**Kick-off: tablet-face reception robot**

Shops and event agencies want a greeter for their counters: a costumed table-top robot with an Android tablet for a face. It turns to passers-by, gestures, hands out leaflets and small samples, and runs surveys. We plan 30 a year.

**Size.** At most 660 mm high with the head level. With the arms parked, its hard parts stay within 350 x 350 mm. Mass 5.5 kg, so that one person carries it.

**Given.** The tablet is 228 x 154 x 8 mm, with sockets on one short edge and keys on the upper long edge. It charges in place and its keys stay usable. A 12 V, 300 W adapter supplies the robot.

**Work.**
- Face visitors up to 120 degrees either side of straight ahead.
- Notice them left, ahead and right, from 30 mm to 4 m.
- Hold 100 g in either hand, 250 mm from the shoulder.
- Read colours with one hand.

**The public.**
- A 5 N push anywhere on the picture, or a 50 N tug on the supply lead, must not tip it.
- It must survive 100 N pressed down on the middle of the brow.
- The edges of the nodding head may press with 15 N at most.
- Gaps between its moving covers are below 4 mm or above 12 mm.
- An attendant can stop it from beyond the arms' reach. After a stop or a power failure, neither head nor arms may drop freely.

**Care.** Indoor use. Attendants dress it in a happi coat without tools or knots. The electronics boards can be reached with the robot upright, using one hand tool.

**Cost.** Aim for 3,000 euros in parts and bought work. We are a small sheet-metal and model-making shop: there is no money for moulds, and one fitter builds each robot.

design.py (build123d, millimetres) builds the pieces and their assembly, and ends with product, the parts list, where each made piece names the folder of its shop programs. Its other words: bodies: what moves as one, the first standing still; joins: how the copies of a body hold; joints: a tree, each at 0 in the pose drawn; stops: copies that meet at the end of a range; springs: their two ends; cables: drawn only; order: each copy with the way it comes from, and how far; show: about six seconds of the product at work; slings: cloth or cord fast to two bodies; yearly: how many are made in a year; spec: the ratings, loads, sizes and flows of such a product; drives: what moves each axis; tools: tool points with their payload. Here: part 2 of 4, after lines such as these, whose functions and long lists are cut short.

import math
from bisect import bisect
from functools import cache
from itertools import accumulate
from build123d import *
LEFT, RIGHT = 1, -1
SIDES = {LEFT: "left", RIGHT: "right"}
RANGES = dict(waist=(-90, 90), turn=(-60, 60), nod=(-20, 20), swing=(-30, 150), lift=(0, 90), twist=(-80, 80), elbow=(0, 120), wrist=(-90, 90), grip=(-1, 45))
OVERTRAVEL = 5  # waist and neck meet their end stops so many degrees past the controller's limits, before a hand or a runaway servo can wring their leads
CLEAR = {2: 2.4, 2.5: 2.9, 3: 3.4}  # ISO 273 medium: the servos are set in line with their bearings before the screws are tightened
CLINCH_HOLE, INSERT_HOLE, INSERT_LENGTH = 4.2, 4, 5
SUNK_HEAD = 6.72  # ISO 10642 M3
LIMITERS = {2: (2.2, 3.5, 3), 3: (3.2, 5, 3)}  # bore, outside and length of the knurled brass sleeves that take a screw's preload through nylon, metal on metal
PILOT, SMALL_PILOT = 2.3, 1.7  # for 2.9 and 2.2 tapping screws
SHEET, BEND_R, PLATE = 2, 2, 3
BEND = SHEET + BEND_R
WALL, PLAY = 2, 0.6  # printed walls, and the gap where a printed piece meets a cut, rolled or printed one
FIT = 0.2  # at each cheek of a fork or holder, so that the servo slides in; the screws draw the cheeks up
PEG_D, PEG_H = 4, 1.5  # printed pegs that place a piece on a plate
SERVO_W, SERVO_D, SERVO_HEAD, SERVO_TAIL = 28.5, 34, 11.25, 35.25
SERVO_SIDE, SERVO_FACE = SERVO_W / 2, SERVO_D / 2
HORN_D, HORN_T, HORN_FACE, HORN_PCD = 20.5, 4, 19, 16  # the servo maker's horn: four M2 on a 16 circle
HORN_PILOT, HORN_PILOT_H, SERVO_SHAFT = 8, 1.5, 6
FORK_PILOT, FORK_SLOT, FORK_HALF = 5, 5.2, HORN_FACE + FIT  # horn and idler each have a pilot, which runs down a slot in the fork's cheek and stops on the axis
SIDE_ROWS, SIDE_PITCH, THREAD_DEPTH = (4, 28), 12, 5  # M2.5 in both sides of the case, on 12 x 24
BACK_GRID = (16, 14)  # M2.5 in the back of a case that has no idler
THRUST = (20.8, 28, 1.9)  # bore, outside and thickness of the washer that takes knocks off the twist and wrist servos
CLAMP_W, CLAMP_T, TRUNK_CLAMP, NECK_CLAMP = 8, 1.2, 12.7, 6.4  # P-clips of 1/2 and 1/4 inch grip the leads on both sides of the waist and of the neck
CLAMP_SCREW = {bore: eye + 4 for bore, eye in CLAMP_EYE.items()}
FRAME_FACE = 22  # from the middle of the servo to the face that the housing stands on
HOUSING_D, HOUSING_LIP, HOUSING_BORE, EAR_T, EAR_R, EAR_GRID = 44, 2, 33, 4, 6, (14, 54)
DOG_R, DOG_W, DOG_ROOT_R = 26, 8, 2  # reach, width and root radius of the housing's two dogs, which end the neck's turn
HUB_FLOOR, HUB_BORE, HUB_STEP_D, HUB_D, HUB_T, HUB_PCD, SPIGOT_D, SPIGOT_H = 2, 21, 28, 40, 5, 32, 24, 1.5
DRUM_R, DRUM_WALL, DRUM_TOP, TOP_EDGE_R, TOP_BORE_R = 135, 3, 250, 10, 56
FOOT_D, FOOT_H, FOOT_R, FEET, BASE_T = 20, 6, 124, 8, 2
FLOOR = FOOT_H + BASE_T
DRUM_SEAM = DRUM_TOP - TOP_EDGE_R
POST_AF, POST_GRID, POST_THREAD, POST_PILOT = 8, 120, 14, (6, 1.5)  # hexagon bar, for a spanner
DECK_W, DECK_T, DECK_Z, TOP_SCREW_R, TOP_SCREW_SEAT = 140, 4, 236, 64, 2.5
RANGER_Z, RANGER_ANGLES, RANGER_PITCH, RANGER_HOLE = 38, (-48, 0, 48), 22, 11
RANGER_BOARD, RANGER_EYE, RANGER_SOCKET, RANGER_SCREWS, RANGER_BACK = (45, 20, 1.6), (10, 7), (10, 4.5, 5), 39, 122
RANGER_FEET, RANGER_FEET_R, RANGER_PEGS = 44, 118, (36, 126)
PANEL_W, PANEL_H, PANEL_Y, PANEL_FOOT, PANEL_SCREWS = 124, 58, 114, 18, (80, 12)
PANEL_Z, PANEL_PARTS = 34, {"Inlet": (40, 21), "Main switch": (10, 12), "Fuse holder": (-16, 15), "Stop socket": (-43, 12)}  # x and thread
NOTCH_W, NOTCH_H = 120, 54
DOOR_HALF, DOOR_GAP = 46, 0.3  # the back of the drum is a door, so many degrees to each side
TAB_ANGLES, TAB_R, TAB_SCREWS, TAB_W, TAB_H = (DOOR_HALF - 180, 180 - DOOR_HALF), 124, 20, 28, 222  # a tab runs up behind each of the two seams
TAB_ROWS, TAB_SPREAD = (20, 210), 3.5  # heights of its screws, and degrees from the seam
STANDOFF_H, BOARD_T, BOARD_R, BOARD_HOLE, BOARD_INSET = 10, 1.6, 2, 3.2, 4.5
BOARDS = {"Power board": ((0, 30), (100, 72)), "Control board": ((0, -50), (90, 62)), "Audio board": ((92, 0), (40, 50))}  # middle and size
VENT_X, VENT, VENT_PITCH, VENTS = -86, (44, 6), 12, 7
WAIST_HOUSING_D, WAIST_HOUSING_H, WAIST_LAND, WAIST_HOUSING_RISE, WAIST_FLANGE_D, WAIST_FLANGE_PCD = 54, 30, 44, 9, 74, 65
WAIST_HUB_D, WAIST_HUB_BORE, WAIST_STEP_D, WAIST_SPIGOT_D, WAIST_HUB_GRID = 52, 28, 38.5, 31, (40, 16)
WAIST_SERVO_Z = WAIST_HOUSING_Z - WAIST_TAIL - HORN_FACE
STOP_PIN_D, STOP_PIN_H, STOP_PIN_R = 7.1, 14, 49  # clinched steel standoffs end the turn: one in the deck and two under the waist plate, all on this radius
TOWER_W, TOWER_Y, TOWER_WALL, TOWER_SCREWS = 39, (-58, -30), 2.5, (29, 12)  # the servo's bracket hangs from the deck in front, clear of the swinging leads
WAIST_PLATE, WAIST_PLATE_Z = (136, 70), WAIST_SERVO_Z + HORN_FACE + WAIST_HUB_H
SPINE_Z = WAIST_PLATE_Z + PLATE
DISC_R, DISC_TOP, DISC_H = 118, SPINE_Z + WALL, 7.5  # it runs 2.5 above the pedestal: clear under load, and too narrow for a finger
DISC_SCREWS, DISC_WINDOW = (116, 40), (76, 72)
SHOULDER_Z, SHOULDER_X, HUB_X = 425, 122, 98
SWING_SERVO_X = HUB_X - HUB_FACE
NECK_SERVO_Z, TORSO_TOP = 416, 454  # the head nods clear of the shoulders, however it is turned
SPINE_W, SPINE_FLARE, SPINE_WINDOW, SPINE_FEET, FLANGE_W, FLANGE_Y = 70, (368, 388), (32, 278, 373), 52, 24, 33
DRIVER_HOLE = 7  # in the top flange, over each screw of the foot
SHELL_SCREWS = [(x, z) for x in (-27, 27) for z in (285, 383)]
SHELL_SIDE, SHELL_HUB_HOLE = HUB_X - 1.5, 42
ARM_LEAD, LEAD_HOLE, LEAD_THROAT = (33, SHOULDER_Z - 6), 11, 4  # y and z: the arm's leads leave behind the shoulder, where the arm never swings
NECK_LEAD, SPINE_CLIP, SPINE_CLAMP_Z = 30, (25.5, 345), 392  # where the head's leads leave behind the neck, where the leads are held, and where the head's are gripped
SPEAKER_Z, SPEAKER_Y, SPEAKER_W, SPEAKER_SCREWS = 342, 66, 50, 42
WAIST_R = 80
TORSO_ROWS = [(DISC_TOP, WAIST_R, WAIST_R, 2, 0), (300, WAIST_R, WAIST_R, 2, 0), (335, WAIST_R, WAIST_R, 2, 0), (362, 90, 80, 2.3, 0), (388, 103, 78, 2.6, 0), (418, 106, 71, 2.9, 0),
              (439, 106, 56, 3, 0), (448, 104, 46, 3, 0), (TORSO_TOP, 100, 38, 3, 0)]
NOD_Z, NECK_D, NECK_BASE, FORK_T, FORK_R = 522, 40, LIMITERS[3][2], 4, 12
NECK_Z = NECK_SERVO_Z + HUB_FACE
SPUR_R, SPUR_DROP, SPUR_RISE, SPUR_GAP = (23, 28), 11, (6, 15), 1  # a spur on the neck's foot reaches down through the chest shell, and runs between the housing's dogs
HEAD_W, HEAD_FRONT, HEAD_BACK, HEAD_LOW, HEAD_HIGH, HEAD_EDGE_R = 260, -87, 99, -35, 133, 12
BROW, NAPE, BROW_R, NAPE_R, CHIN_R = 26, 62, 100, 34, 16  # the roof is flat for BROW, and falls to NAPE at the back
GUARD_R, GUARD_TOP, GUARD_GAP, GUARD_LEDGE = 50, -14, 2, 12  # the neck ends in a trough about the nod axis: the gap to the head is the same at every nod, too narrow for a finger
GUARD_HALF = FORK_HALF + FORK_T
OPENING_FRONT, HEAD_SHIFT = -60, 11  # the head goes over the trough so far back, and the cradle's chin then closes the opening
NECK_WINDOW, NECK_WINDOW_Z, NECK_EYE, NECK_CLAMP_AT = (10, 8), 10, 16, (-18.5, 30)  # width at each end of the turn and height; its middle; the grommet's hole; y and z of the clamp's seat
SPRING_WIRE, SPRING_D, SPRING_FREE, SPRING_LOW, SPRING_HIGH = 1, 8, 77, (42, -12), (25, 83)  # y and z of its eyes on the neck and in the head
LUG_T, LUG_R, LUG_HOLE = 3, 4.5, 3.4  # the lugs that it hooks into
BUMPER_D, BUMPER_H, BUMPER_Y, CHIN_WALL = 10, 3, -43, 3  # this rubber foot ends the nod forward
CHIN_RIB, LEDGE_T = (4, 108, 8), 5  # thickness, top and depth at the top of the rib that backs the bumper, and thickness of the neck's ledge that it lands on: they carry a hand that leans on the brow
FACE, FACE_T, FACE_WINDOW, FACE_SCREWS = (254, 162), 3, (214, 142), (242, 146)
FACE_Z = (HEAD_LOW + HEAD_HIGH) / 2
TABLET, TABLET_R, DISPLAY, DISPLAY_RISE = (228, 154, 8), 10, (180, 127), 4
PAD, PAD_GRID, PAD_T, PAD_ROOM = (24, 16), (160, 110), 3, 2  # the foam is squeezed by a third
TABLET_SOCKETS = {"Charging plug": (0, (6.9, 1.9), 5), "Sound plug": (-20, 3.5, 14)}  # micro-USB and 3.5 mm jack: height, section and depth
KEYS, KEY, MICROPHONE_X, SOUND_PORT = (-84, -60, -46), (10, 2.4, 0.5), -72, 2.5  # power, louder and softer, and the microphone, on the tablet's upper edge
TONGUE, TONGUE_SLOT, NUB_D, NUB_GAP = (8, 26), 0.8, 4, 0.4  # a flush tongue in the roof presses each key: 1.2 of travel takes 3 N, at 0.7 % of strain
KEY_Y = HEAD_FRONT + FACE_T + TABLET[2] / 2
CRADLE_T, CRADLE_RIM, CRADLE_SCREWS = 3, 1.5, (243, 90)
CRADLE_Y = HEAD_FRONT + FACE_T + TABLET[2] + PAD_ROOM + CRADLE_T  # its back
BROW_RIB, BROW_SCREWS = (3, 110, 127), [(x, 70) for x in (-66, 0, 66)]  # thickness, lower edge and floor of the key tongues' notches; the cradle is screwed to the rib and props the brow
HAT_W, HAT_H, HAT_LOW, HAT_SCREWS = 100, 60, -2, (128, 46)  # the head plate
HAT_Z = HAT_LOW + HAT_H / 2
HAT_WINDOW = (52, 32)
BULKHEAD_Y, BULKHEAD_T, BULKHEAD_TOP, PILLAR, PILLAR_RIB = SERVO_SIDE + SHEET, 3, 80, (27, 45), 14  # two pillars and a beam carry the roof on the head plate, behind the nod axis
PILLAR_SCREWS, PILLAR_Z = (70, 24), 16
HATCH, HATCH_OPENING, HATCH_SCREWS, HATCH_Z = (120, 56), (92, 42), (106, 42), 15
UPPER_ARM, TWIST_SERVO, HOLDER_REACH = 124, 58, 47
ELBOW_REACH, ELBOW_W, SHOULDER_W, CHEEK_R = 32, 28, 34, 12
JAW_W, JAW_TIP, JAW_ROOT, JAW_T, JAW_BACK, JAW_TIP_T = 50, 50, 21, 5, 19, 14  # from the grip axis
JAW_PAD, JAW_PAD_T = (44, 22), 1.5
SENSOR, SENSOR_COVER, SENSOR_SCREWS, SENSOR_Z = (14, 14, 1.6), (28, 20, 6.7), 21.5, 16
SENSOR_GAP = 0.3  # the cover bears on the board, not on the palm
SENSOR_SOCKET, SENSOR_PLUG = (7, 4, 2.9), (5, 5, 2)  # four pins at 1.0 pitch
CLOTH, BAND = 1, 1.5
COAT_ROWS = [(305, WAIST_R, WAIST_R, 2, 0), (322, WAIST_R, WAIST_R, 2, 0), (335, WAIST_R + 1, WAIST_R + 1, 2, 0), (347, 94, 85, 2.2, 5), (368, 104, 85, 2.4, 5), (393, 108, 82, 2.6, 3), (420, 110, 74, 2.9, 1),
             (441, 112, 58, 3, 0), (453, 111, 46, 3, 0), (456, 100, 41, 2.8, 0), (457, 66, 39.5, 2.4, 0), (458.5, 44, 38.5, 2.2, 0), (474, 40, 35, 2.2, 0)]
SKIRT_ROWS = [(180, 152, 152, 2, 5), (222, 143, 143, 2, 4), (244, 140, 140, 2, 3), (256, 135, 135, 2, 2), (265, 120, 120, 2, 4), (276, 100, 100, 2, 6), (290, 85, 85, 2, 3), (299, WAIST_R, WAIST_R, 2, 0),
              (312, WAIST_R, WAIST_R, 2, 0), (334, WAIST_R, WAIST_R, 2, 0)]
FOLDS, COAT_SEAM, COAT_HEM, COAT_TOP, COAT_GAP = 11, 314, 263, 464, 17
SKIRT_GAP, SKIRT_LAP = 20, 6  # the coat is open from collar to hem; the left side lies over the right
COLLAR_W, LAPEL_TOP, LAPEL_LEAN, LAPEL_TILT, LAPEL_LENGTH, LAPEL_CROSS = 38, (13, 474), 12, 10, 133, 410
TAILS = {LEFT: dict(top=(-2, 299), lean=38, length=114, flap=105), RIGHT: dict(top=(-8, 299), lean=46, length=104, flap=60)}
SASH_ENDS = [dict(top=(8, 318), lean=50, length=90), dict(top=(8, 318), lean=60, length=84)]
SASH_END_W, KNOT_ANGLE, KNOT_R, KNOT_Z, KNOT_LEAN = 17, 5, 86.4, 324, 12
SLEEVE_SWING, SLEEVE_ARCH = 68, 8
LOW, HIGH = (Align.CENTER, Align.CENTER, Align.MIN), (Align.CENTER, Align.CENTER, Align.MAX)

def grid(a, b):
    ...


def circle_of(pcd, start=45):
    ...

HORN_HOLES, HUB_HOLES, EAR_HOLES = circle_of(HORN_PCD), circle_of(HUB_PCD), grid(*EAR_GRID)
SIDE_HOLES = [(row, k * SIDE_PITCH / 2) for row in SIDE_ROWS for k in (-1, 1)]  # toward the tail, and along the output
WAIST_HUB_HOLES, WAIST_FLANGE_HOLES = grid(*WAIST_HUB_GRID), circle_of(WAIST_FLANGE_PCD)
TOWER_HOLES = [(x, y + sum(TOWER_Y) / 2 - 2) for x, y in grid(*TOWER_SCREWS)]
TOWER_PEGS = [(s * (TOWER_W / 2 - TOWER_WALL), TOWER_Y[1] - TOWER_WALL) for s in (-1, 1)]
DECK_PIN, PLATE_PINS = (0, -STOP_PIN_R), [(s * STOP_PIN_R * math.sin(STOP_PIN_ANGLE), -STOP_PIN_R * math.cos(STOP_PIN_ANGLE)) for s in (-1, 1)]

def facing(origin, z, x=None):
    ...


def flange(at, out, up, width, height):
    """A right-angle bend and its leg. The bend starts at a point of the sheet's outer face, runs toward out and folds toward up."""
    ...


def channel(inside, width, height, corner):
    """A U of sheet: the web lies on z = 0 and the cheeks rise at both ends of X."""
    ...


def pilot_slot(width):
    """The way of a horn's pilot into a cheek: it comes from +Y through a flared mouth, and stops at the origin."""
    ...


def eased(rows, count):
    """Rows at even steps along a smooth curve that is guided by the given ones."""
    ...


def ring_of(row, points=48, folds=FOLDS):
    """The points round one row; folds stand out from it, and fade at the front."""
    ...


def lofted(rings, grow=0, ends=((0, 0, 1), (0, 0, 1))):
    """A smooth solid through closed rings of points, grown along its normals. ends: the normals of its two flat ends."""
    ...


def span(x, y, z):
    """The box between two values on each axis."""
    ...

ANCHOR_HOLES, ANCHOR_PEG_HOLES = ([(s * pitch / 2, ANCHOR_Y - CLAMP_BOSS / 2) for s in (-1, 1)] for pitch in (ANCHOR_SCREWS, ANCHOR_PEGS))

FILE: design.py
def make_waist_bracket():
    """A box that hangs from the deck, with two cheeks for the servo, whose middle is the origin."""
    (front, rear), top, low, slot = TOWER_Y, DECK_Z - WAIST_SERVO_Z, SIDE_PITCH / 2 + 5, SERVO_SIDE + FIT
    with BuildPart() as bracket:
        with BuildSketch(Plane.YZ):
            Polygon((front, top), (front, low), (-SERVO_TAIL - 5, -low), (2, -low), (2, low), (-14, low), (rear, top / 2), (rear, top), align=None)
        extrude(amount=TOWER_W / 2, both=True)
        with BuildSketch(Plane.XY.offset(top)):
            with Locations((0, (front + rear) / 2)):
                Rectangle(TOWER_W - 2 * TOWER_WALL, rear - front - 2 * TOWER_WALL)
        extrude(amount=-top - low, mode=Mode.SUBTRACT)
        with Locations(*[(x, y, top) for x, y in TOWER_HOLES]):
            Cylinder(4, 12, align=HIGH)
            Hole(PILOT / 2, 12)
        with Locations(*[(x, y, top) for x, y in TOWER_PEGS]):
            Cone(PEG_D / 2, PEG_D / 2 - 0.3, PEG_H, align=LOW)
        add(span((-slot, slot), (-SERVO_TAIL - PLAY, 10), (-low, SERVO_FACE + PLAY)), mode=Mode.SUBTRACT)
        add(span((-slot, slot), (rear, 10), (0, top)), mode=Mode.SUBTRACT)
        with Locations(*[facing((s * TOWER_W / 2, -row, z), (s, 0, 0)) for s in (-1, 1) for row, z in SIDE_HOLES]):
            CounterBoreHole(CLEAR[2.5] / 2, 2.6, TOWER_W / 2 - slot - SHEET, TOWER_W / 2 - slot)
    return bracket.part


# ================================================================ Pedestal
def round_drum(angle, radius, across=0):
    """A point of the plan, at an angle from straight ahead."""
    return tuple((Rot(0, 0, angle) * Pos(across, -radius)).position)[:2]


RANGER_FOOT_HOLES = [round_drum(a, RANGER_FEET_R, s * RANGER_FEET / 2) for a in RANGER_ANGLES for s in (-1, 1)]
TAB_HOLES = [round_drum(a, TAB_R, s * TAB_SCREWS / 2) for a in TAB_ANGLES for s in (-1, 1)]
PEG_HOLES = [round_drum(a, RANGER_PEGS[1], s * RANGER_PEGS[0] / 2) for a in RANGER_ANGLES for s in (-1, 1)] + [round_drum(a, r) for a in TAB_ANGLES for r in (TAB_R - 4, TAB_R + 4)]
DRUM_SCREWS, DOOR_SCREWS = ([a + math.copysign(TAB_SPREAD, k * a) for a in TAB_ANGLES] for k in (-1, 1))
PANEL_HOLES = [(s * PANEL_SCREWS[0] / 2, PANEL_Y - PANEL_SCREWS[1]) for s in (-1, 1)]
BOARD_HOLES = {name: grid(w - 2 * BOARD_INSET, h - 2 * BOARD_INSET) for name, (_, (w, h)) in BOARDS.items()}
STANDOFFS = [(BOARDS[name][0][0] + x, BOARDS[name][0][1] + y) for name in BOARDS for x, y in BOARD_HOLES[name]]
TOP_HOLES = circle_of(2 * TOP_SCREW_R, 0)


def make_base_plate():
    with BuildPart() as base:
        with BuildSketch():
            Circle(DRUM_R)
            with Locations(*grid(POST_GRID, POST_GRID)):
                Circle(POST_PILOT[0] / 2 + 0.1, mode=Mode.SUBTRACT)
            with Locations(*PEG_HOLES, *ANCHOR_PEG_HOLES):
                Circle(PEG_D / 2 + 0.2, mode=Mode.SUBTRACT)
            with Locations(*RANGER_FOOT_HOLES, *TAB_HOLES, *PANEL_HOLES, *ANCHOR_HOLES):
                Circle(CLEAR[3] / 2, mode=Mode.SUBTRACT)
            with Locations(*STANDOFFS):
                Circle(CLINCH_HOLE / 2, mode=Mode.SUBTRACT)
            with Locations((VENT_X, 0)), GridLocations(1, VENT_PITCH, 1, VENTS):
                SlotOverall(*VENT, mode=Mode.SUBTRACT)
            for middle, (w, h) in BOARDS.values():  # air for the boards
                with Locations(middle), GridLocations(VENT_PITCH, 1, int(w / VENT_PITCH) - 1, 1):
                    SlotOverall(h - 20, VENT[1], rotation=90, mode=Mode.SUBTRACT)
        extrude(amount=BASE_T)
    return base.part


POST_H = DECK_Z - FLOOR


def make_post():
    """A pilot at each end stands in its plate."""
    d, high = POST_PILOT
    with BuildPart() as post:
        with BuildSketch():
            RegularPolygon(POST_AF / 2, 6, major_radius=False)
        extrude(amount=POST_H)
        with Locations((0, 0, -high)):
            Cylinder(d / 2, POST_H + 2 * high, align=LOW)
        chamfer(post.edges().group_by(Axis.Z)[0] + post.edges().group_by(Axis.Z)[-1], 0.3)
        with Locations(facing((0, 0, -high), (0, 0, -1)), Pos(0, 0, POST_H + high)):
            Hole(4 / 2, POST_THREAD)
            Hole(3.3 / 2, POST_THREAD + 2)
    return post.part


def make_deck():
    with BuildPart() as deck:
        with BuildSketch():
            RectangleRounded(DECK_W, DECK_W, 10)
            Circle(WAIST_HOUSING_D / 2 + 0.1, mode=Mode.SUBTRACT)
            with Locations(*grid(POST_GRID, POST_GRID)):
                Circle(POST_PILOT[0] / 2 + 0.1, mode=Mode.SUBTRACT)
            with Locations(*TOWER_HOLES):
                Circle(CLEAR[3] / 2, mode=Mode.SUBTRACT)
            with Locations(*TOWER_PEGS):
                Circle(PEG_D / 2 + 0.2, mode=Mode.SUBTRACT)
            with Locations(*TOP_HOLES, *WAIST_FLANGE_HOLES):
                Circle(CLINCH_HOLE / 2, mode=Mode.SUBTRACT)
            with Locations(DECK_PIN):
                Circle(STOP_PIN_D / 2, mode=Mode.SUBTRACT)
        extrude(amount=DECK_T)
    return deck.part


RANGER_HALF_ANGLE = math.degrees(math.asin(RANGER_PITCH / 2 / DRUM_R))


def drum_place(angle, z, radius=DRUM_R):
    """A place on the drum's wall, with its Z outward; z counts from the base plate."""
    return Rot(0, 0, angle) * facing((0, -radius, z), (0, -1, 0), (1, 0, 0))


def drum_wall(start, arc, low, high):
    with BuildPart() as wall:
        with BuildSketch(Plane.XZ.rotated((0, 0, start - 90))):
            with Locations((DRUM_R, low)):
                Rectangle(DRUM_WALL, high - low, align=(Align.MAX, Align.MIN))
        revolve(axis=Axis.Z, revolution_arc=arc)
    return wall.part


DRUM_H, DOOR_ARC = DRUM_SEAM - FLOOR, 2 * (DOOR_HALF - math.degrees(DOOR_GAP / DRUM_R))


def make_drum():
    with BuildPart() as drum:
        add(drum_wall(TAB_ANGLES[0], 2 * TAB_ANGLES[1], 0, DRUM_H))
        with Locations(*[drum_place(a + s * RANGER_HALF_ANGLE, RANGER_Z - FLOOR) for a in RANGER_ANGLES for s in (-1, 1)]):
            Hole(RANGER_HOLE / 2, 2 * DRUM_WALL)
        with Locations(*[drum_place(a, z) for a in DRUM_SCREWS for z in TAB_ROWS]):
            Hole(CLEAR[3] / 2, 2 * DRUM_WALL)
    return drum.part


def make_door():
    """Four screws take it off, with the robot whole and upright; a hand then reaches every plug and board. No lead goes to it."""
    with BuildPart() as door:
        add(drum_wall(180 - DOOR_ARC / 2, DOOR_ARC, DOOR_GAP, DRUM_H - DOOR_GAP))
        with Locations(*[drum_place(a, z) for a in DOOR_SCREWS for z in TAB_ROWS]):
            Hole(CLEAR[3] / 2, 2 * DRUM_WALL)
        with BuildSketch():  # the notch for the rear panel
            Polygon((0, 0), (NOTCH_W, math.sqrt(4 * DRUM_R**2 - NOTCH_W**2)), (-NOTCH_W, math.sqrt(4 * DRUM_R**2 - NOTCH_W**2)), align=None)
        extrude(amount=NOTCH_H, mode=Mode.SUBTRACT)
    return door.part


def make_pedestal_top():
    """The seam with the drum is z = 0; a lip centres it in the drum, and four bosses stand on the deck."""
    lip = DRUM_R - DRUM_WALL - PLAY
    with BuildPart() as top:
        with BuildSketch(Plane.XZ):
            with BuildLine():
                Polyline((TOP_BORE_R, TOP_EDGE_R - WALL), (TOP_BORE_R, TOP_EDGE_R), (DRUM_R - TOP_EDGE_R, TOP_EDGE_R))
                RadiusArc((DRUM_R - TOP_EDGE_R, TOP_EDGE_R), (DRUM_R, 0), TOP_EDGE_R)
                Polyline((DRUM_R, 0), (lip, 0), (lip, -5), (lip - 1, -6), (lip - WALL, -6), (lip - WALL, 3))
                RadiusArc((lip - WALL, 3), (lip - WALL - 5, TOP_EDGE_R - WALL), -5)
                Line((lip - WALL - 5, TOP_EDGE_R - WALL), (TOP_BORE_R, TOP_EDGE_R - WALL))
            make_face()
        revolve(axis=Axis.Z)
        with Locations(*TOP_HOLES):
            Cylinder(5.5, TOP_EDGE_R - 1, align=LOW)
        with Locations(*[(x, y, TOP_EDGE_R) for x, y in TOP_HOLES]):
            CounterBoreHole(CLEAR[3] / 2, 3.5, TOP_EDGE_R - TOP_SCREW_SEAT)
    return top.part


def make_ranger_bracket():
    """Built about the drum's axis, straight ahead; its toe centres the drum."""
    wide, high, eye = RANGER_FEET + 10, RANGER_Z - FLOOR + RANGER_BOARD[1] / 2 + 2, RANGER_Z - FLOOR
    with BuildPart() as bracket:
        with Locations((0, -RANGER_FEET_R)):
            Box(wide, 2 * (RANGER_BACK - RANGER_FEET_R), high, align=LOW)
        with BuildSketch():
            Circle(DRUM_R - DRUM_WALL - PLAY)
            with Locations((0, -RANGER_BACK - 9)):
                Rectangle(wide, 20, mode=Mode.INTERSECT)
        extrude(amount=4)
        chamfer(bracket.edges().filter_by(GeomType.CIRCLE).sort_by(Axis.Z)[-1], 1)
        with BuildSketch(Plane.XZ.offset(RANGER_FEET_R)):
            with Locations((0, high / 2 + 1)):
                RectangleRounded(RANGER_SCREWS - 8, high - 8, 3)
        extrude(amount=RANGER_BACK - RANGER_FEET_R, both=True, mode=Mode.SUBTRACT)
        with Locations(*[facing((s * RANGER_SCREWS / 2, -RANGER_BACK, eye), (0, -1, 0)) for s in (-1, 1)]):
            Hole(SMALL_PILOT / 2, 8)
        with Locations(*[facing((s * RANGER_FEET / 2, -RANGER_FEET_R, 0), (0, 0, -1)) for s in (-1, 1)]):
            Hole(PILOT / 2, 9)
        with Locations(*[facing((s * RANGER_PEGS[0] / 2, -RANGER_PEGS[1], 0), (0, 0, -1)) for s in (-1, 1)]):
            Cone(PEG_D / 2, PEG_D / 2 - 0.3, PEG_H, align=LOW)
    return bracket.part


def make_drum_tab():
    """Built about the drum's axis, straight ahead: a ribbed strip on a foot, with inserts for the drum on one side of the seam and for the door on the other."""
    inside = DRUM_R - DRUM_WALL
    screws = [drum_place(s * TAB_SPREAD, z, inside) for s in (-1, 1) for z in TAB_ROWS]
    with BuildPart() as tab:
        with BuildSketch():
            with Locations((0, -inside)):
                Rectangle(TAB_W, 2 * DRUM_WALL)
                Rectangle(WALL, 18)
        extrude(amount=TAB_H)
        with Locations((0, -TAB_R - 1)):
            Box(TAB_W, 18, 12, align=LOW)
        with Locations(*screws):
            Cylinder(4.5, 9, align=HIGH)
        Cylinder(inside, TAB_H, align=LOW, mode=Mode.INTERSECT)
        with Locations(*screws):
            Hole(INSERT_HOLE / 2, INSERT_LENGTH + 2)
        with Locations(*[facing((s * TAB_SCREWS / 2, -TAB_R, 0), (0, 0, -1)) for s in (-1, 1)]):
            Hole(PILOT / 2, 9)
        with Locations(*[facing((0, -r, 0), (0, 0, -1)) for r in (TAB_R - 4, TAB_R + 4)]):
            Cone(PEG_D / 2, PEG_D / 2 - 0.3, PEG_H, align=LOW)
    return tab.part


def make_rear_panel():
    """Its outer face is y = 0, and its foot lies on z = 0, with two studs that place it on the base plate."""
    with BuildPart() as panel:
        with BuildSketch(Plane.XZ) as face:
            with Locations((0, BEND)):
                Rectangle(PANEL_W, PANEL_H - BEND, align=(Align.CENTER, Align.MIN))
            fillet(face.vertices().group_by(Axis.Y)[-1], 3)
            for x, d in PANEL_PARTS.values():
                with Locations((x, PANEL_Z - FLOOR)):
                    Circle(d / 2 + 0.1, mode=Mode.SUBTRACT)
        extrude(amount=SHEET)
        add(flange((0, 0, BEND), (0, 0, -1), (0, -1, 0), PANEL_W, PANEL_FOOT))
        fillet(panel.edges().filter_by(Axis.Z).group_by(Axis.Y)[0], 3)
        with Locations(*[(x, y - PANEL_Y, SHEET) for x, y in PANEL_HOLES]):
            Hole(3 / 2, SHEET)
    return panel.part


def make_board(name):
    with BuildPart() as board:
        with BuildSketch():
            RectangleRounded(*BOARDS[name][1], BOARD_R)
            with Locations(*BOARD_HOLES[name]):
                Circle(BOARD_HOLE / 2, mode=Mode.SUBTRACT)
        extrude(amount=BOARD_T)
    return board.part


# ================================================================ Torso
SPINE_FOOT_HOLES = grid(SPINE_FEET, EAR_GRID[1])


def make_waist_plate():
    with BuildPart() as plate:
        with BuildSketch() as outline:
            (w, d), x, y = WAIST_PLATE, SPINE_W / 2, DISC_SCREWS[1] / 2 + 8
            Polygon((w / 2, -y), (w / 2, y), (x, d / 2), (-x, d / 2), (-w / 2, y), (-w / 2, -y), (-x, -d / 2), (x, -d / 2), align=None)
            fillet(outline.vertices(), 8)
            Circle(WAIST_SPIGOT_D / 2 + 0.1, mode=Mode.SUBTRACT)
            with Locations(*WAIST_HUB_HOLES):
                Circle(CLEAR[3] / 2, mode=Mode.SUBTRACT)
            with Locations(*SPINE_FOOT_HOLES, *grid(*DISC_SCREWS)):
                Circle(CLINCH_HOLE / 2, mode=Mode.SUBTRACT)
            with Locations(*PLATE_PINS):
                Circle(STOP_PIN_D / 2, mode=Mode.SUBTRACT)
        extrude(amount=PLATE)
    return plate.part


def make_waist_disc():
    """Its top is z = 0; a ring on it centres the chest and back shells."""
    with BuildPart() as disc:
        Cylinder(DISC_R, DISC_H, align=HIGH)
        fillet(disc.edges().sort_by(Axis.Z)[-1], 4)
        offset(amount=-WALL, openings=disc.faces().sort_by(Axis.Z)[0])
        with BuildSketch():
            Circle(WAIST_R - WALL - PLAY)
            Circle(WAIST_R - 2 * WALL - PLAY, mode=Mode.SUBTRACT)
        extrude(amount=3)
        chamfer(disc.edges().filter_by(GeomType.CIRCLE).group_by(Axis.Z)[-1].sort_by(SortBy.RADIUS)[-1], 0.8)
        with BuildSketch():
            RectangleRounded(*DISC_WINDOW, 4)
            with Locations(*grid(*DISC_SCREWS)):
                Circle(CLEAR[3] / 2)
        extrude(amount=-WALL, mode=Mode.SUBTRACT)
    return disc.part


def make_spine():
    """Front and back of the frame are alike. The web lies on z = 0, against the servos' sides, and Y is the height above the table."""
    side, top, foot, high = SWING_SERVO_X + FRAME_FACE - BEND, NECK_SERVO_Z + FRAME_FACE - BEND, SPINE_Z + BEND, FLANGE_Y - SERVO_SIDE
    half = [(SPINE_W / 2, foot), (SPINE_W / 2, SPINE_FLARE[0]), (side - 6, SPINE_FLARE[1]), (side, SHOULDER_Z - FLANGE_W / 2), (side, SHOULDER_Z + FLANGE_W / 2), (SPINE_W / 2 + 10, SHOULDER_Z + FLANGE_W / 2), (SPINE_W / 2, top)]
    ear, (window, z0, z1) = EAR_GRID[1] / 2 - SERVO_SIDE, SPINE_WINDOW
    with BuildPart() as spine:
        with BuildSketch() as web:
            Polygon(*half, *[(-x, y) for x, y in reversed(half)], align=None)
            fillet(web.vertices().filter_by(lambda v: round(v.Y) in SPINE_FLARE), 8)
            with Locations((0, (z0 + z1) / 2)):
                RectangleRounded(window, z1 - z0, 10, mode=Mode.SUBTRACT)
            for s in (-1, 1):
                with Locations(*[(s * SWING_SERVO_X + z, SHOULDER_Z - row) for row, z in SIDE_HOLES], *[(s * row, NECK_SERVO_Z + z) for row, z in SIDE_HOLES]):
                    Circle(CLEAR[2.5] / 2, mode=Mode.SUBTRACT)
            with Locations(*SHELL_SCREWS, (CLAMP_SCREW[NECK_CLAMP], SPINE_CLAMP_Z)):
                Circle(CLINCH_HOLE / 2, mode=Mode.SUBTRACT)
        extrude(amount=SHEET)
        add(flange((0, foot, 0), (0, -1, 0), (0, 0, 1), SPINE_W, high))
        add(flange((0, top, 0), (0, 1, 0), (0, 0, 1), SPINE_W, high))
        for s in (-1, 1):
            add(flange((s * side, SHOULDER_Z, 0), (s, 0, 0), (0, 0, 1), FLANGE_W, high))
        fillet(spine.edges().group_by(Axis.Z)[-1].filter_by(lambda e: e.length < SHEET + 0.1), 2)
        for s in (-1, 1):
            with Locations(facing((s * SPINE_FEET / 2, SPINE_Z, ear), (0, -1, 0))):
                Hole(CLEAR[3] / 2, SHEET)
            with Locations(facing((s * SPINE_FEET / 2, top + BEND, ear), (0, 1, 0))):
                Hole(DRIVER_HOLE / 2, SHEET)
            with Locations(facing((s * EAR_GRID[0] / 2, top + BEND, ear), (0, 1, 0)), *[facing((s * (side + BEND), SHOULDER_Z + k * EAR_GRID[0] / 2, ear), (s, 0, 0)) for k in (-1, 1)]):
                Hole(CLINCH_HOLE / 2, SHEET)
    return spine.part


@cache
def torso_form(grow):
    return lofted([ring_of(row, 32) for row in eased(TORSO_ROWS, 24)], grow)


def torso_shell(way):
    """The half of the torso toward -Y (way = -1) or +Y, with flat cheeks at the shoulders and four screw towers that stand on the spine."""
    web = SERVO_SIDE + SHEET
    with BuildPart() as towers:
        with Locations(*[facing((x, way * web, z), (0, way, 0)) for x, z in SHELL_SCREWS]):
            Cylinder(5.5, WAIST_R, align=LOW)
        if way < 0:
            with BuildSketch(Plane.XZ.offset(SPEAKER_Y)):
                with Locations((0, SPEAKER_Z)):
                    RectangleRounded(SPEAKER_W + 2, SPEAKER_W + 2, 5)
                    Circle(SPEAKER_W / 2 - 3, mode=Mode.SUBTRACT)
            extrude(amount=WAIST_R - SPEAKER_Y)
    with BuildPart() as shell:
        add(torso_form(0) & span((-SHELL_SIDE, SHELL_SIDE), (PLAY / 2 * way, 100 * way), (DISC_TOP + PLAY, TORSO_TOP + 1)))
        add((torso_form(-WALL) & span((WALL - SHELL_SIDE, SHELL_SIDE - WALL), (-100, 100), (0, TORSO_TOP - WALL))) - towers.part, mode=Mode.SUBTRACT)
        with Locations(*[facing((x, way * (web + WAIST_R), z), (0, way, 0)) for x, z in SHELL_SCREWS]):
            CounterBoreHole(CLEAR[3] / 2, 3.8, WAIST_R - 3, WAIST_R)
        with Locations((0, 0, TORSO_TOP), *[facing((s * SHELL_SIDE, 0, SHOULDER_Z), (s, 0, 0)) for s in (-1, 1)]):
            Hole(SHELL_HUB_HOLE / 2, WALL + 0.5)
        if way > 0:  # open notches: it goes on and comes off with the leads in place
            with BuildSketch(Plane.XY.offset(TORSO_TOP)):
                with Locations((0, NECK_LEAD)):
                    Circle(LEAD_HOLE / 2)
                    Rectangle(LEAD_THROAT, NECK_LEAD, align=(Align.CENTER, Align.MAX))
            extrude(amount=-WALL - 0.5, mode=Mode.SUBTRACT)
            for s in (-1, 1):
                with BuildSketch(Plane.YZ.offset(s * SHELL_SIDE)):
                    with Locations(ARM_LEAD):
                        Circle(LEAD_HOLE / 2)
                        Rectangle(ARM_LEAD[0] / 2, LEAD_THROAT, align=(Align.MAX, Align.CENTER))
                extrude(amount=-s * (WALL + 0.5), mode=Mode.SUBTRACT)
        else:
            with Locations((0, 0, TORSO_TOP)):  # the way of the neck's spur
                Hole(SPUR_R[1] + SPUR_GAP, WALL + 0.5)
            with BuildSketch(Plane.XZ.offset(SPEAKER_Y)):
                with Locations((0, SPEAKER_Z)), GridLocations(1, 6, 1, 5):
                    SlotOverall(32, 3)
            extrude(amount=WAIST_R, mode=Mode.SUBTRACT)
            with Locations(*[facing((x, -SPEAKER_Y, SPEAKER_Z + z), (0, 1, 0)) for x, z in grid(SPEAKER_SCREWS, SPEAKER_SCREWS)]):
                Hole(PILOT / 2, 8.5)
    return shell.part


def make_chest_shell():
    return torso_shell(-1)


def make_back_shell():
    return torso_shell(1)


# ================================================================ Neck and head
NECK_FLOOR = NOD_Z - NECK_Z - GUARD_R  # the underside of the trough, on the neck's axis
NECK_CLAMP_SEAT = Pos(0, *NECK_CLAMP_AT)


def spring_lug(eye, root):
    """A flat lug about x = 0, from its root to the eye that the spring hooks into; both are (y, z)."""
    with BuildPart() as lug:
        with BuildSketch(Plane.YZ):
            SlotCenterPoint(tuple((a + b) / 2 for a, b in zip(eye, root)), eye, 2 * LUG_R)
            with Locations(eye):
                Circle(LUG_HOLE / 2, mode=Mode.SUBTRACT)
        extrude(amount=LUG_T / 2, both=True)
    return lug.part


def neck_spur():
    """It hangs in front of the hub; at each end of the turn one of its flanks lies flat on a dog of the bearing housing."""
    (inner, outer), root, stop = SPUR_R, NECK_D / 2, math.radians(RANGES["turn"][1] + OVERTRAVEL)
    with BuildPart() as spur:
        with BuildSketch(Plane.XZ):
            Polygon((root, 0), (inner, 0), (inner, -SPUR_DROP), (outer, -SPUR_DROP), (outer, SPUR_RISE[0]), (root, SPUR_RISE[1]), align=None)
        revolve(axis=Axis.Z)
        with BuildSketch():
            with Locations((0, -DOG_W / 2 / math.cos(stop))):
                Polygon((0, 0), (-outer / math.tan(stop), -outer), (outer / math.tan(stop), -outer), align=None)
        extrude(amount=NECK_D, both=True, mode=Mode.INTERSECT)
        chamfer(spur.edges().filter_by(Axis.Z).group_by(Axis.Y)[-1], 0.6)
    return spur.part


def make_neck():
    """It stands on the neck's hub. Its trough closes the head's opening, and its cheeks fork round the nod servo; the head's leads rise inside it. Every screw goes through a brass limiter."""
    axis, floor, turn = NOD_Z - NECK_Z, NECK_FLOOR, RANGES["turn"][1]
    side, (clamp_y, clamp_z) = Plane.YZ.shift_origin((0, 0, axis)), NECK_CLAMP_AT
    with BuildPart() as hollow:
        with BuildSketch(side):
            Circle(GUARD_R - WALL)
            with Locations((-GUARD_R, GUARD_TOP - LEDGE_T)):  # the ledge that the bumper lands on
                Rectangle(GUARD_LEDGE, GUARD_R, align=Align.MIN, mode=Mode.SUBTRACT)
            with Locations((clamp_y, clamp_z - axis)):  # the step that carries the leads' clamp
                Rectangle(CLAMP_W + 2, GUARD_R, align=(Align.CENTER, Align.MAX), mode=Mode.SUBTRACT)
        extrude(amount=GUARD_HALF - WALL, both=True)
    with BuildPart() as lug:  # it stands on the trough's rear wall
        add(Pos(0, 0, axis) * spring_lug(SPRING_LOW, (SPRING_LOW[0] - 6, SPRING_LOW[1] - 24)))
        with Locations(side):
            Cylinder(GUARD_R - WALL / 2, 2 * LUG_T, mode=Mode.INTERSECT)
    with BuildPart() as neck:
        with BuildSketch(side):
            Circle(GUARD_R)
            split(bisect_by=Plane.XZ.offset(-GUARD_TOP), keep=Keep.TOP)
        extrude(amount=GUARD_HALF, both=True)
        Cylinder(NECK_D / 2 + 1, floor + 10, align=LOW)
        add(hollow.part, mode=Mode.SUBTRACT)
        add(lug.part)
        add(neck_spur())
        for s in (-1, 1):
            with BuildSketch(side.offset(s * FORK_HALF)):
                Circle(FORK_R)
                Rectangle(2 * FORK_R, GUARD_R - WALL, align=(Align.CENTER, Align.MAX))
            extrude(amount=s * FORK_T)
            with BuildSketch(side.offset(s * FORK_HALF)):
                add(pilot_slot(FORK_SLOT + 0.3))
            extrude(amount=s * HORN_PILOT_H, mode=Mode.SUBTRACT)
        Cylinder(SPIGOT_D / 2 + 0.25, floor, align=LOW, mode=Mode.SUBTRACT)
        with Locations((0, 0, clamp_z)):  # the grommet's seat
            CounterBoreHole(NECK_EYE / 2, NECK_EYE / 2 + 2.5, clamp_z - floor - WALL, clamp_z)
        with Locations(*[(x, y, clamp_z) for x, y in HUB_HOLES]):
            CounterBoreHole(LIMITERS[3][1] / 2, 3.1, clamp_z - NECK_BASE, clamp_z)
        with BuildSketch(Plane.XY.offset(floor)):
            for slot in (45, 135):
                Rectangle(HUB_PCD, 4, rotation=slot)
        extrude(amount=NECK_BASE - floor, mode=Mode.SUBTRACT)
        with BuildSketch(Plane.XY.offset(NECK_WINDOW_Z)):
            reach = NECK_D * math.tan(math.radians(turn))
            with Locations((0, -NECK_WINDOW[0] / 2 / math.sin(math.radians(turn)))):
                Polygon((0, 0), (reach, NECK_D), (-reach, NECK_D), align=None)
        extrude(amount=NECK_WINDOW[1] / 2, both=True, mode=Mode.SUBTRACT)
        with Locations(NECK_CLAMP_SEAT * Pos(CLAMP_SCREW[NECK_CLAMP], 0)):
            Hole(PILOT / 2, 8)
        with Locations(*[facing((s * GUARD_HALF, y, axis + z), (s, 0, 0)) for s in (-1, 1) for y, z in HORN_HOLES]):
            CounterBoreHole(LIMITERS[2][1] / 2, 2.2, FORK_T - LIMITERS[2][2], FORK_T)
    return neck.part


def guard_room():
    """The room that the neck's trough needs in the head, at every nod."""
    with BuildPart() as room:
        with BuildSketch(Plane.YZ):
            Circle(GUARD_R + GUARD_GAP)
            split(bisect_by=Plane.XZ.offset(-GUARD_TOP), keep=Keep.TOP)
        extrude(amount=GUARD_HALF + GUARD_GAP, both=True)
    return room.part

def head_form(inset):
    """The head as one solid, smaller all round by inset, but for its front."""
    slope = math.atan2(HEAD_HIGH - NAPE, HEAD_BACK - HEAD_FRONT - BROW)
    shift = inset * math.tan(slope / 2)
    back, low, high = HEAD_BACK - inset, HEAD_LOW + inset, HEAD_HIGH - inset
    brow = HEAD_FRONT + BROW - shift
    corners = [(back, low), (back, high - (back - brow) * math.tan(slope)), (brow, high)]
    with BuildPart() as head:
        with BuildSketch(Plane.YZ) as side:
            Polygon((HEAD_FRONT, high), (HEAD_FRONT, low), *corners, align=None)
            for corner, r in zip(corners, (CHIN_R, NAPE_R, BROW_R)):
                fillet(side.vertices().sort_by_distance((*corner, 0))[0], r - inset)
        extrude(amount=HEAD_W / 2 - inset, both=True)
        fillet(head.edges().filter_by(lambda e: abs(e.center().X) > 1 and e.center().Y > HEAD_FRONT + 1), HEAD_EDGE_R - inset)
    return head.part


def make_head_shell():
    front, rim = Plane.XZ.offset(-HEAD_FRONT), (HEAD_W - FACE[0]) / 2
    with BuildPart() as inside:
        with BuildSketch(Plane.XZ.offset(-CRADLE_Y)):  # the rib under the brow, notched for the key tongues
            with Locations((0, BROW_RIB[1])):
                Rectangle(HEAD_W, HEAD_HIGH, align=(Align.CENTER, Align.MIN))
            with Locations(*[(x, BROW_RIB[2]) for x in KEYS]):
                Rectangle(TONGUE[0] + 2 * TONGUE_SLOT, HEAD_HIGH, align=(Align.CENTER, Align.MIN), mode=Mode.SUBTRACT)
        extrude(amount=-BROW_RIB[0])
        with Locations(*[facing((x, CRADLE_Y, FACE_Z + z), (0, 1, 0)) for x, z in BROW_SCREWS]):
            Cylinder(4.5, 9, align=LOW)
        with BuildSketch(front):  # the rim round the face plate
            with Locations((0, FACE_Z)):
                Rectangle(2 * HEAD_W, 2 * HEAD_W)
                RectangleRounded(FACE[0] + 2 * PLAY, FACE[1] + 2 * PLAY, HEAD_EDGE_R - rim + PLAY, mode=Mode.SUBTRACT)
        extrude(amount=-FACE_T - 1)
        for pattern, y in ((FACE_SCREWS, HEAD_FRONT + FACE_T), (CRADLE_SCREWS, CRADLE_Y)):
            with BuildSketch(Plane.XZ.offset(-y)):
                with Locations(*[(x + math.copysign(6, x), FACE_Z + z) for x, z in grid(*pattern)]):
                    SlotOverall(21, 9)
            extrude(amount=-10)
        with BuildSketch(Plane.XZ.offset(-HEAD_BACK)):  # the ledge under the access cover
            with Locations((0, HATCH_Z)):
                RectangleRounded(HATCH[0] + 5, HATCH[1] + 5, 7)
        extrude(amount=2 * WALL)
        with Locations(*[facing((x, HEAD_BACK, HATCH_Z + z), (0, -1, 0)) for x, z in grid(*HATCH_SCREWS)]):
            Cylinder(4.5, 11, align=LOW)
        with BuildSketch(Plane.XZ.offset(-BULKHEAD_Y)):  # the beam under the roof, and its two pillars
            with Locations((0, BULKHEAD_TOP)):
                Rectangle(HEAD_W, HEAD_HIGH, align=(Align.CENTER, Align.MIN))
            with Locations(*[(s * sum(PILLAR) / 2, HEAD_LOW) for s in (-1, 1)]):
                Rectangle(PILLAR[1] - PILLAR[0], HEAD_HIGH, align=(Align.CENTER, Align.MIN))
        extrude(amount=-BULKHEAD_T)
        add(spring_lug(SPRING_HIGH, (BULKHEAD_Y + LUG_R + 0.5, SPRING_HIGH[1] + 12)))
        with Locations(*[(s * (PILLAR[1] - WALL / 2), BULKHEAD_Y + PILLAR_RIB / 2, FACE_Z) for s in (-1, 1)]):
            Box(WALL, PILLAR_RIB, HEAD_HIGH - HEAD_LOW)
        with Locations(*[facing((s * PILLAR_SCREWS[0] / 2, BULKHEAD_Y, PILLAR_Z), (0, -1, 0)) for s in (-1, 1)]):
            Cone(PEG_D / 2, PEG_D / 2 - 0.3, PEG_H, align=LOW)
        with Locations(*[(x, KEY_Y, FACE_Z + TABLET[1] / 2 + KEY[2] + NUB_GAP) for x in KEYS]):  # the nubs over the tablet's keys
            Cylinder(NUB_D / 2, 10, align=LOW)
    with BuildPart() as shell:
        add(head_form(0))
        fillet(shell.faces().sort_by(Axis.Y)[0].edges(), 1.5)
        add(head_form(WALL) - inside.part, mode=Mode.SUBTRACT)
        add(guard_room(), mode=Mode.SUBTRACT)
        add(span((-GUARD_HALF - GUARD_GAP, GUARD_HALF + GUARD_GAP), (OPENING_FRONT, 0), (HEAD_LOW, HEAD_LOW + WALL)), mode=Mode.SUBTRACT)
        with BuildSketch(Plane.XY.offset(HEAD_HIGH)):  # the slots round the key tongues, and the microphone's port
            with Locations(*[(x, KEY_Y - NUB_D / 2 - 0.5) for x in KEYS]):
                with Locations((0, -TONGUE_SLOT)):
                    Rectangle(TONGUE[0] + 2 * TONGUE_SLOT, TONGUE[1], align=(Align.CENTER, Align.MIN))
                Rectangle(*TONGUE, align=(Align.CENTER, Align.MIN), mode=Mode.SUBTRACT)
            with Locations((MICROPHONE_X, KEY_Y)):
                Circle(SOUND_PORT / 2)
        extrude(amount=BROW_RIB[2] - HEAD_HIGH, mode=Mode.SUBTRACT)
        with Locations(*[facing((x, BULKHEAD_Y, PILLAR_Z + z), (0, -1, 0)) for x, z in grid(*PILLAR_SCREWS)]):
            Hole(CLEAR[3] / 2, BULKHEAD_T)
        for size, depth in (([v + 2 * PLAY for v in HATCH], WALL), (HATCH_OPENING, 2 * WALL)):
            with BuildSketch(Plane.XZ.offset(-HEAD_BACK)):
                with Locations((0, HATCH_Z)):
                    RectangleRounded(*size, 5)
            extrude(amount=depth, mode=Mode.SUBTRACT)
        with Locations(*[facing((x, HEAD_FRONT + FACE_T, FACE_Z + z), (0, -1, 0)) for x, z in grid(*FACE_SCREWS)], *[facing((x, HEAD_BACK - WALL, HATCH_Z + z), (0, 1, 0)) for x, z in grid(*HATCH_SCREWS)],
                       *[facing((x, CRADLE_Y, FACE_Z + z), (0, -1, 0)) for x, z in BROW_SCREWS]):
            Hole(INSERT_HOLE / 2, INSERT_LENGTH + 2)
        with Locations(*[facing((x, CRADLE_Y, FACE_Z + z), (0, -1, 0)) for x, z in grid(*CRADLE_SCREWS)]):
            Hole(PILOT / 2, 10)
    return shell.part


def make_access_cover():
    with BuildPart() as cover:
        with BuildSketch():
            RectangleRounded(*HATCH, 5)
            with Locations(*grid(*HATCH_SCREWS)):
                Circle(CLEAR[3] / 2, mode=Mode.SUBTRACT)
            with GridLocations(8, 1, 9, 1):
                SlotOverall(28, 3, rotation=90, mode=Mode.SUBTRACT)
        extrude(amount=WALL)
    return cover.part


def make_face_plate():
    with BuildPart() as plate:
        with BuildSketch():
            RectangleRounded(*FACE, HEAD_EDGE_R - (HEAD_W - FACE[0]) / 2)
            RectangleRounded(*FACE_WINDOW, 2, mode=Mode.SUBTRACT)
        extrude(amount=FACE_T)
        with Locations(*[(x, y, FACE_T) for x, y in grid(*FACE_SCREWS)]):
            CounterSinkHole(CLEAR[3] / 2, SUNK_HEAD / 2, counter_sink_angle=90)
    return plate.part


HAT_HOLES = [(x, y + HAT_Z - FACE_Z) for x, y in grid(*HAT_SCREWS)]


CRADLE_BACK = facing((0, CRADLE_Y, FACE_Z), (0, -1, 0), (1, 0, 0))
BUMPER = Rot(-RANGES["nod"][1], 0, 0) * Pos(0, BUMPER_Y, GUARD_TOP + BUMPER_H)


def chin():
    """In the head's frame: a box behind the cradle. Its floor follows the neck's trough, and its sloping lid carries the bumper, under a rib that runs up the cradle's back."""
    low, half = HEAD_LOW + WALL + PLAY + 0.2, GUARD_HALF + GUARD_GAP
    (y0, z0), (y1, z1) = (tuple((BUMPER * Pos(0, y)).position)[1:] for y in (BUMPER_D / 2 + 1, -BUMPER_D))
    lid = z0 + (z1 - z0) * (CRADLE_Y - y0) / (y1 - y0)
    with BuildPart() as box:
        with BuildSketch(Plane.YZ):
            Polygon((CRADLE_Y - CRADLE_T, low), (y0, low), (y0, z0 + CHIN_WALL), (CRADLE_Y, lid + CHIN_WALL), (CRADLE_Y - CRADLE_T, lid + CHIN_WALL), align=None)
        extrude(amount=half + WALL, both=True)
        with BuildSketch(Plane.YZ):
            Polygon((CRADLE_Y, low + WALL), (y0, low + WALL), (y0, z0), (CRADLE_Y, lid), align=None)
        extrude(amount=half, both=True, mode=Mode.SUBTRACT)
        add(guard_room(), mode=Mode.SUBTRACT)
        with BuildSketch(Plane.YZ):
            Polygon((CRADLE_Y, lid), (y0, z0), (y0, lid + CHIN_WALL), (CRADLE_Y + CHIN_RIB[2], CHIN_RIB[1]), (CRADLE_Y, CHIN_RIB[1]), align=None)
        extrude(amount=CHIN_RIB[0] / 2, both=True)
    return box.part


def make_cradle():
    """Its back is z = 0; a rim goes round the tablet, with a gap for the two plugs and one for the keys and the microphone."""
    pocket = (TABLET[0] + 1, TABLET[1] + 1)
    with BuildPart() as cradle:
        with BuildSketch():
            RectangleRounded(pocket[0] + 2 * CRADLE_RIM, pocket[1] + 2 * CRADLE_RIM, TABLET_R + 0.5 + CRADLE_RIM)
        extrude(amount=CRADLE_T + PAD_ROOM + TABLET[2] - 1)
        with BuildSketch(Plane.XY.offset(CRADLE_T)):
            RectangleRounded(*pocket, TABLET_R + 0.5)
        extrude(amount=PAD_ROOM + TABLET[2], mode=Mode.SUBTRACT)
        with BuildSketch():
            with Locations((pocket[0] / 2, sum(y for y, _, _ in TABLET_SOCKETS.values()) / 2)):
                RectangleRounded(8, 36, 1)
            with Locations(((KEYS[0] + KEYS[-1]) / 2, pocket[1] / 2)):
                RectangleRounded(KEYS[-1] - KEYS[0] + KEY[0] + 6, 5, 1)
        extrude(amount=CRADLE_T + PAD_ROOM + TABLET[2], mode=Mode.SUBTRACT)
        with BuildSketch():
            with Locations(*[(x - math.copysign(2, x), y) for x, y in grid(*CRADLE_SCREWS)]):
                RectangleRounded(13, 12, 3)
        extrude(amount=CRADLE_T)
        with BuildSketch():
            with Locations(*grid(*CRADLE_SCREWS), *HAT_HOLES, *BROW_SCREWS):
                Circle(CLEAR[3] / 2)
            with Locations((0, 20)), GridLocations(52, 1, 2, 1):
                RectangleRounded(44, 84, 6)
            with GridLocations(178, 1, 2, 1):
                RectangleRounded(30, 72, 6)
        extrude(amount=CRADLE_T, mode=Mode.SUBTRACT)
        add(CRADLE_BACK.inverse() * chin())
    return cradle.part


def make_pad(size, thick):
    with BuildPart() as pad:
        with BuildSketch():
            RectangleRounded(*size, 2)
        extrude(amount=thick)
    return pad.part


HAT_DEPTH = SERVO_SIDE + SHEET - CRADLE_Y


def make_head_plate():
    """A hat: its web goes behind the nod servo and carries the shell's pillars, and its feet carry the cradle."""
    with BuildPart() as hat:
        Box(HAT_W - 2 * BEND_R, HAT_H, SHEET, align=LOW)
        for s in (-1, 1):
            add(flange((s * (HAT_W / 2 - BEND_R), 0, 0), (s, 0, 0), (0, 0, 1), HAT_H, HAT_DEPTH - BEND))
            add(flange((s * HAT_W / 2, 0, HAT_DEPTH - BEND), (0, 0, 1), (s, 0, 0), HAT_H, (HAT_SCREWS[0] - HAT_W) / 2 + 6))
        fillet(hat.edges().filter_by(Axis.Z).filter_by(lambda e: abs(e.center().X) > HAT_SCREWS[0] / 2), 3)
        with Locations(*[(x, row - HAT_Z) for row, x in SIDE_HOLES]):
            Hole(CLEAR[2.5] / 2)
        with Locations(*grid(*HAT_SCREWS), *[(x, y + PILLAR_Z - HAT_Z) for x, y in grid(*PILLAR_SCREWS)]):
            Hole(CLINCH_HOLE / 2)
        with Locations(*[(s * PILLAR_SCREWS[0] / 2, PILLAR_Z - HAT_Z) for s in (-1, 1)]):
            Hole(PEG_D / 2 + 0.2)
        with BuildSketch(Plane.YZ):
            with Locations((0, HAT_DEPTH / 2)):
                RectangleRounded(*HAT_WINDOW, 10, rotation=90)
        extrude(amount=HAT_W, both=True, mode=Mode.SUBTRACT)
    return hat.part


# ================================================================ Arms
def horn_fork(width, reach):
    """A U whose cheeks slide over a servo's horn and idler, reach above the outside of its web."""
    with BuildPart() as fork:
        add(channel(2 * FORK_HALF, width, reach + CHEEK_R, CHEEK_R))
        with Locations(*[facing((0, y, reach + z), (1, 0, 0)) for y, z in HORN_HOLES]):
            Hole(CLEAR[2] / 2)
        with BuildSketch(Plane.YZ.shift_origin((0, 0, reach))):
            add(pilot_slot(FORK_SLOT))
        extrude(amount=FORK_HALF + SHEET, both=True, mode=Mode.SUBTRACT)
    return fork.part


def make_shoulder_bracket():
    with BuildPart() as bracket:
        add(horn_fork(SHOULDER_W, SHOULDER_X - HUB_X))
        Hole(SPIGOT_D / 2 + 0.1)
        with Locations(*HUB_HOLES):
            Hole(CLEAR[3] / 2)
    return bracket.part


def make_elbow_bracket():
    with BuildPart() as bracket:
        add(horn_fork(ELBOW_W, ELBOW_REACH))
        with Locations(*[(y, x) for x, y in grid(*BACK_GRID)]):
            Hole(CLEAR[2.5] / 2)
    return bracket.part


def make_thrust_washer():
    bore, outside, thick = THRUST
    with BuildPart() as washer:
        Cylinder(outside / 2, thick, align=LOW)
        Hole(bore / 2)
    return washer.part


def make_servo_holder():
    """Its web goes on one servo's horn, and its cheeks hold the next servo, whose rounded tail leads it in."""
    with BuildPart() as holder:
        add(channel(SERVO_W + 2 * FIT, SERVO_D - 4, HOLDER_REACH + 0.5, 3))
        Hole(HORN_PILOT / 2 + 0.1)
        with Locations(*HORN_HOLES):
            Hole(CLEAR[2] / 2)
        with Locations(*[facing((0, y, HOLDER_REACH - row), (1, 0, 0)) for row, y in SIDE_HOLES]):
            Hole(CLEAR[2.5] / 2)
    return holder.part


ARM_PLATE_HOLES = [(y, -row) for row, y in SIDE_HOLES] + [(row, z - TWIST_SERVO) for row, z in SIDE_HOLES]


def make_arm_plate():
    """It ties the lift servo to the twist servo; the origin is on the lift axis."""
    edge, low = SIDE_PITCH / 2 + 5, -TWIST_SERVO - SIDE_PITCH / 2 - 6
    with BuildPart() as plate:
        with BuildSketch() as outline:
            Polygon((-edge, 1), (-edge, low), (SIDE_ROWS[1] + 5, low), (SIDE_ROWS[1] + 5, -TWIST_SERVO + edge + 1), (edge, -SIDE_ROWS[1]), (edge, 1), align=None)
            fillet(outline.vertices(), 4)
            with Locations(*ARM_PLATE_HOLES):
                Circle(CLEAR[2.5] / 2, mode=Mode.SUBTRACT)
        extrude(amount=SHEET)
    return plate.part


def jaw_block():
    """The gripping end of a jaw, on the +Y side, about the grip axis (X); the hand points to -Z."""
    with BuildPart() as jaw:
        with BuildSketch(Plane.YZ) as side:
            Polygon((JAW_PAD_T, -JAW_TIP), (JAW_TIP_T, -JAW_TIP), (JAW_BACK, -JAW_ROOT), (JAW_PAD_T + 3, -JAW_ROOT), (JAW_PAD_T, -JAW_ROOT - 3), align=None)
        extrude(amount=JAW_W / 2, both=True)
        chamfer(jaw.faces().sort_by(Axis.Z)[0].edges().filter_by(lambda e: e.center().Y > JAW_PAD_T + 1), 2)
        with BuildSketch(Plane.YZ):  # hollow, and open toward the servo
            Polygon((JAW_PAD_T + WALL, WALL - JAW_TIP), (JAW_TIP_T - WALL - 0.5, WALL - JAW_TIP), (JAW_BACK - WALL - 0.5, -JAW_ROOT), (JAW_PAD_T + 4.5, -JAW_ROOT), (JAW_PAD_T + WALL, -JAW_ROOT - 4), align=None)
        extrude(amount=HORN_FACE - 1, both=True, mode=Mode.SUBTRACT)
    return jaw.part


def make_palm():
    """The back of the hand and the fixed jaw; it shares the grip servo's screws with the holder."""
    under = SERVO_SIDE + FIT + SHEET
    with BuildPart() as palm:
        add(jaw_block())
        with BuildSketch(Plane.YZ):
            Polygon((under, HOLDER_REACH - 4), (under, -JAW_ROOT), (JAW_BACK, -JAW_ROOT), (under + JAW_T, -6), (under + JAW_T, HOLDER_REACH - 6), (under + JAW_T - 2, HOLDER_REACH - 4), align=None)
        extrude(amount=JAW_W / 2, both=True)
        with BuildSketch(Plane.XZ):  # it narrows toward the wrist
            for s in (-1, 1):
                Polygon(*[(s * JAW_W / 2, 8), (s * JAW_W / 2, HOLDER_REACH), (s * HORN_FACE, HOLDER_REACH), (s * HORN_FACE, 16)][::s], align=None)
        extrude(amount=-JAW_W, mode=Mode.SUBTRACT)
        with Locations(*[facing((x, under + JAW_T, row), (0, 1, 0)) for row, x in SIDE_HOLES]):
            CounterBoreHole(CLEAR[2.5] / 2, 2.6, JAW_T - SHEET, JAW_T)
        with Locations(*[facing((s * SENSOR_SCREWS / 2, under + JAW_T, SENSOR_Z), (0, 1, 0)) for s in (-1, 1)]):
            Hole(SMALL_PILOT / 2, JAW_T)
    return palm.part


def make_finger():
    """The moving jaw, with its cheeks on the grip servo's horn and idler; every screw goes through a brass limiter."""
    with BuildPart() as finger:
        add(mirror(jaw_block(), Plane.XZ, mode=Mode.PRIVATE))
        for s in (-1, 1):
            with BuildSketch(Plane.YZ.offset(s * FORK_HALF)):
                Circle(CHEEK_R)
                Polygon((-CHEEK_R + 1, 2), (-JAW_BACK, -JAW_ROOT), (-JAW_PAD_T - 3, -JAW_ROOT), (CHEEK_R - 4, -8), align=None)
            extrude(amount=s * (JAW_W / 2 - FORK_HALF))
            with BuildSketch(Plane.YZ.offset(s * FORK_HALF)):
                add(pilot_slot(FORK_SLOT + 0.3), rotation=-90)
            extrude(amount=s * HORN_PILOT_H, mode=Mode.SUBTRACT)
        with Locations(*[facing((s * JAW_W / 2, y, z), (s, 0, 0)) for s in (-1, 1) for y, z in HORN_HOLES]):
            CounterBoreHole(LIMITERS[2][1] / 2, 2.2, JAW_W / 2 - FORK_HALF - LIMITERS[2][2], JAW_W / 2 - FORK_HALF)
    return finger.part


def make_sensor_cover():
    """It clamps the colour sensor's board on the back of the right hand, and gives it a window."""
    with BuildPart() as cover:
        Box(*SENSOR_COVER, align=LOW)
        chamfer(cover.edges().group_by(Axis.Z)[-1], 1)
        Box(SENSOR[0] + 0.5, SENSOR[1] + 0.5, SENSOR[2] - SENSOR_GAP, align=LOW, mode=Mode.SUBTRACT)
        Box(SENSOR[0] - 2, SENSOR[1] - 2, SENSOR_COVER[2] - WALL, align=LOW, mode=Mode.SUBTRACT)
        with Locations((0, SENSOR_COVER[1] / 2)):
            Box(SENSOR_SOCKET[0] + 1, SENSOR_COVER[1], SENSOR_COVER[2] - WALL, align=LOW, mode=Mode.SUBTRACT)
        Hole(2.5)
        with Locations(*[(s * SENSOR_SCREWS / 2, 0, SENSOR_COVER[2]) for s in (-1, 1)]):
            CounterBoreHole(CLEAR[2] / 2 + 0.1, 2.3, 2)
    return cover.part


# ================================================================ Costume
# Each panel is cut flat to its own developed pattern, and is drawn as it hangs on the dress form; its gathers, and the allowances, which are turned in, are left off
@cache
def coat_form(grow, lap=0):
    """The coat from the waist up; lap lifts it over the other lapel below the chest."""
    rows = [(z, a, b + lap * min(max((LAPEL_CROSS + 30 - z) / 18, 0), 1), n, fold) for z, a, b, n, fold in eased(COAT_ROWS, 34)]
    return lofted([ring_of(row) for row in rows], grow)


@cache
def skirt_form(grow):
    return lofted([ring_of(row) for row in eased(SKIRT_ROWS, 22)], grow)


def leaning(x, z, lean):
    """The frame of a band on the front of the coat, which runs down from (x, z) and leans toward +X."""
    return Pos(x, 0, z) * Rot(0, -lean, 0)


def panels():
    """For each panel: its form, how far it lies from that form, its thickness, its frame in the torso, and its edges in that frame."""
    front, back, body = (-200, 0), (0, 200), (COAT_SEAM, COAT_TOP)
    table = {"Coat back": (coat_form, 0, CLOTH, Pos(), ((-HUB_X, HUB_X), back, body)),
             "Collar": (coat_form, CLOTH, CLOTH, Pos(), ((-COLLAR_W - 14, COLLAR_W + 14), back, (COAT_TOP - 30, COAT_TOP + 2))),
             "Coat skirt": (skirt_form, 0, CLOTH, Pos(), ((-200, 200), back, (COAT_HEM, COAT_SEAM)))}
    for s, side in SIDES.items():
        tail, over = TAILS[s], s == LEFT
        table[f"Coat front {side}"] = (coat_form, 0, CLOTH, Pos(), ((s * COAT_GAP, s * HUB_X), front, body))
        table[f"Skirt front {side}"] = (skirt_form, CLOTH * over, CLOTH, Pos(), ((s * SKIRT_GAP, s * 200), (-200, SKIRT_LAP * over), (COAT_HEM, COAT_SEAM + SKIRT_LAP * over)))
        lapel = leaning(s * LAPEL_TOP[0], LAPEL_TOP[1], -s * LAPEL_LEAN) * Rot(LAPEL_TILT, 0, 0)
        table[f"Lapel {side}"] = (lambda grow, lap=CLOTH * over: coat_form(grow, lap), CLOTH, CLOTH, lapel, ((0, s * COLLAR_W), (-200, -1.5), (-LAPEL_LENGTH, 0)))
        frame = leaning(*tail["top"], s * tail["lean"])
        table[f"Lapel tail {side}"] = (skirt_form, CLOTH * (1 + over), CLOTH, frame, ((-COLLAR_W / 2, COLLAR_W / 2), front, (-tail["length"], 0)))
        table[f"Coat flap {side}"] = (skirt_form, CLOTH * (over - 1), CLOTH, frame, ((0, s * tail["flap"]), (-200, -20), (-tail["length"], -66)))
    for k, (end, name) in enumerate(zip(SASH_ENDS, ("Long sash end", "Short sash end"))):
        table[name] = (skirt_form, 3 * CLOTH + (k + 1) * BAND, BAND, leaning(*end["top"], end["lean"]), ((-SASH_END_W / 2, SASH_END_W / 2), front, (-end["length"], 0)))
    return table


PANELS = panels()


def make_panel(name):
    form, lies, thick, frame, edges = PANELS[name]
    with BuildPart() as panel:
        add(frame.inverse() * form(lies + thick))
        add(span(*edges), mode=Mode.INTERSECT)
        add(frame.inverse() * form(lies), mode=Mode.SUBTRACT)
    return panel.part


SLEEVE_FRAME = Pos(0, 0, SHOULDER_Z) * Rot(-SLEEVE_SWING, 0, 0)
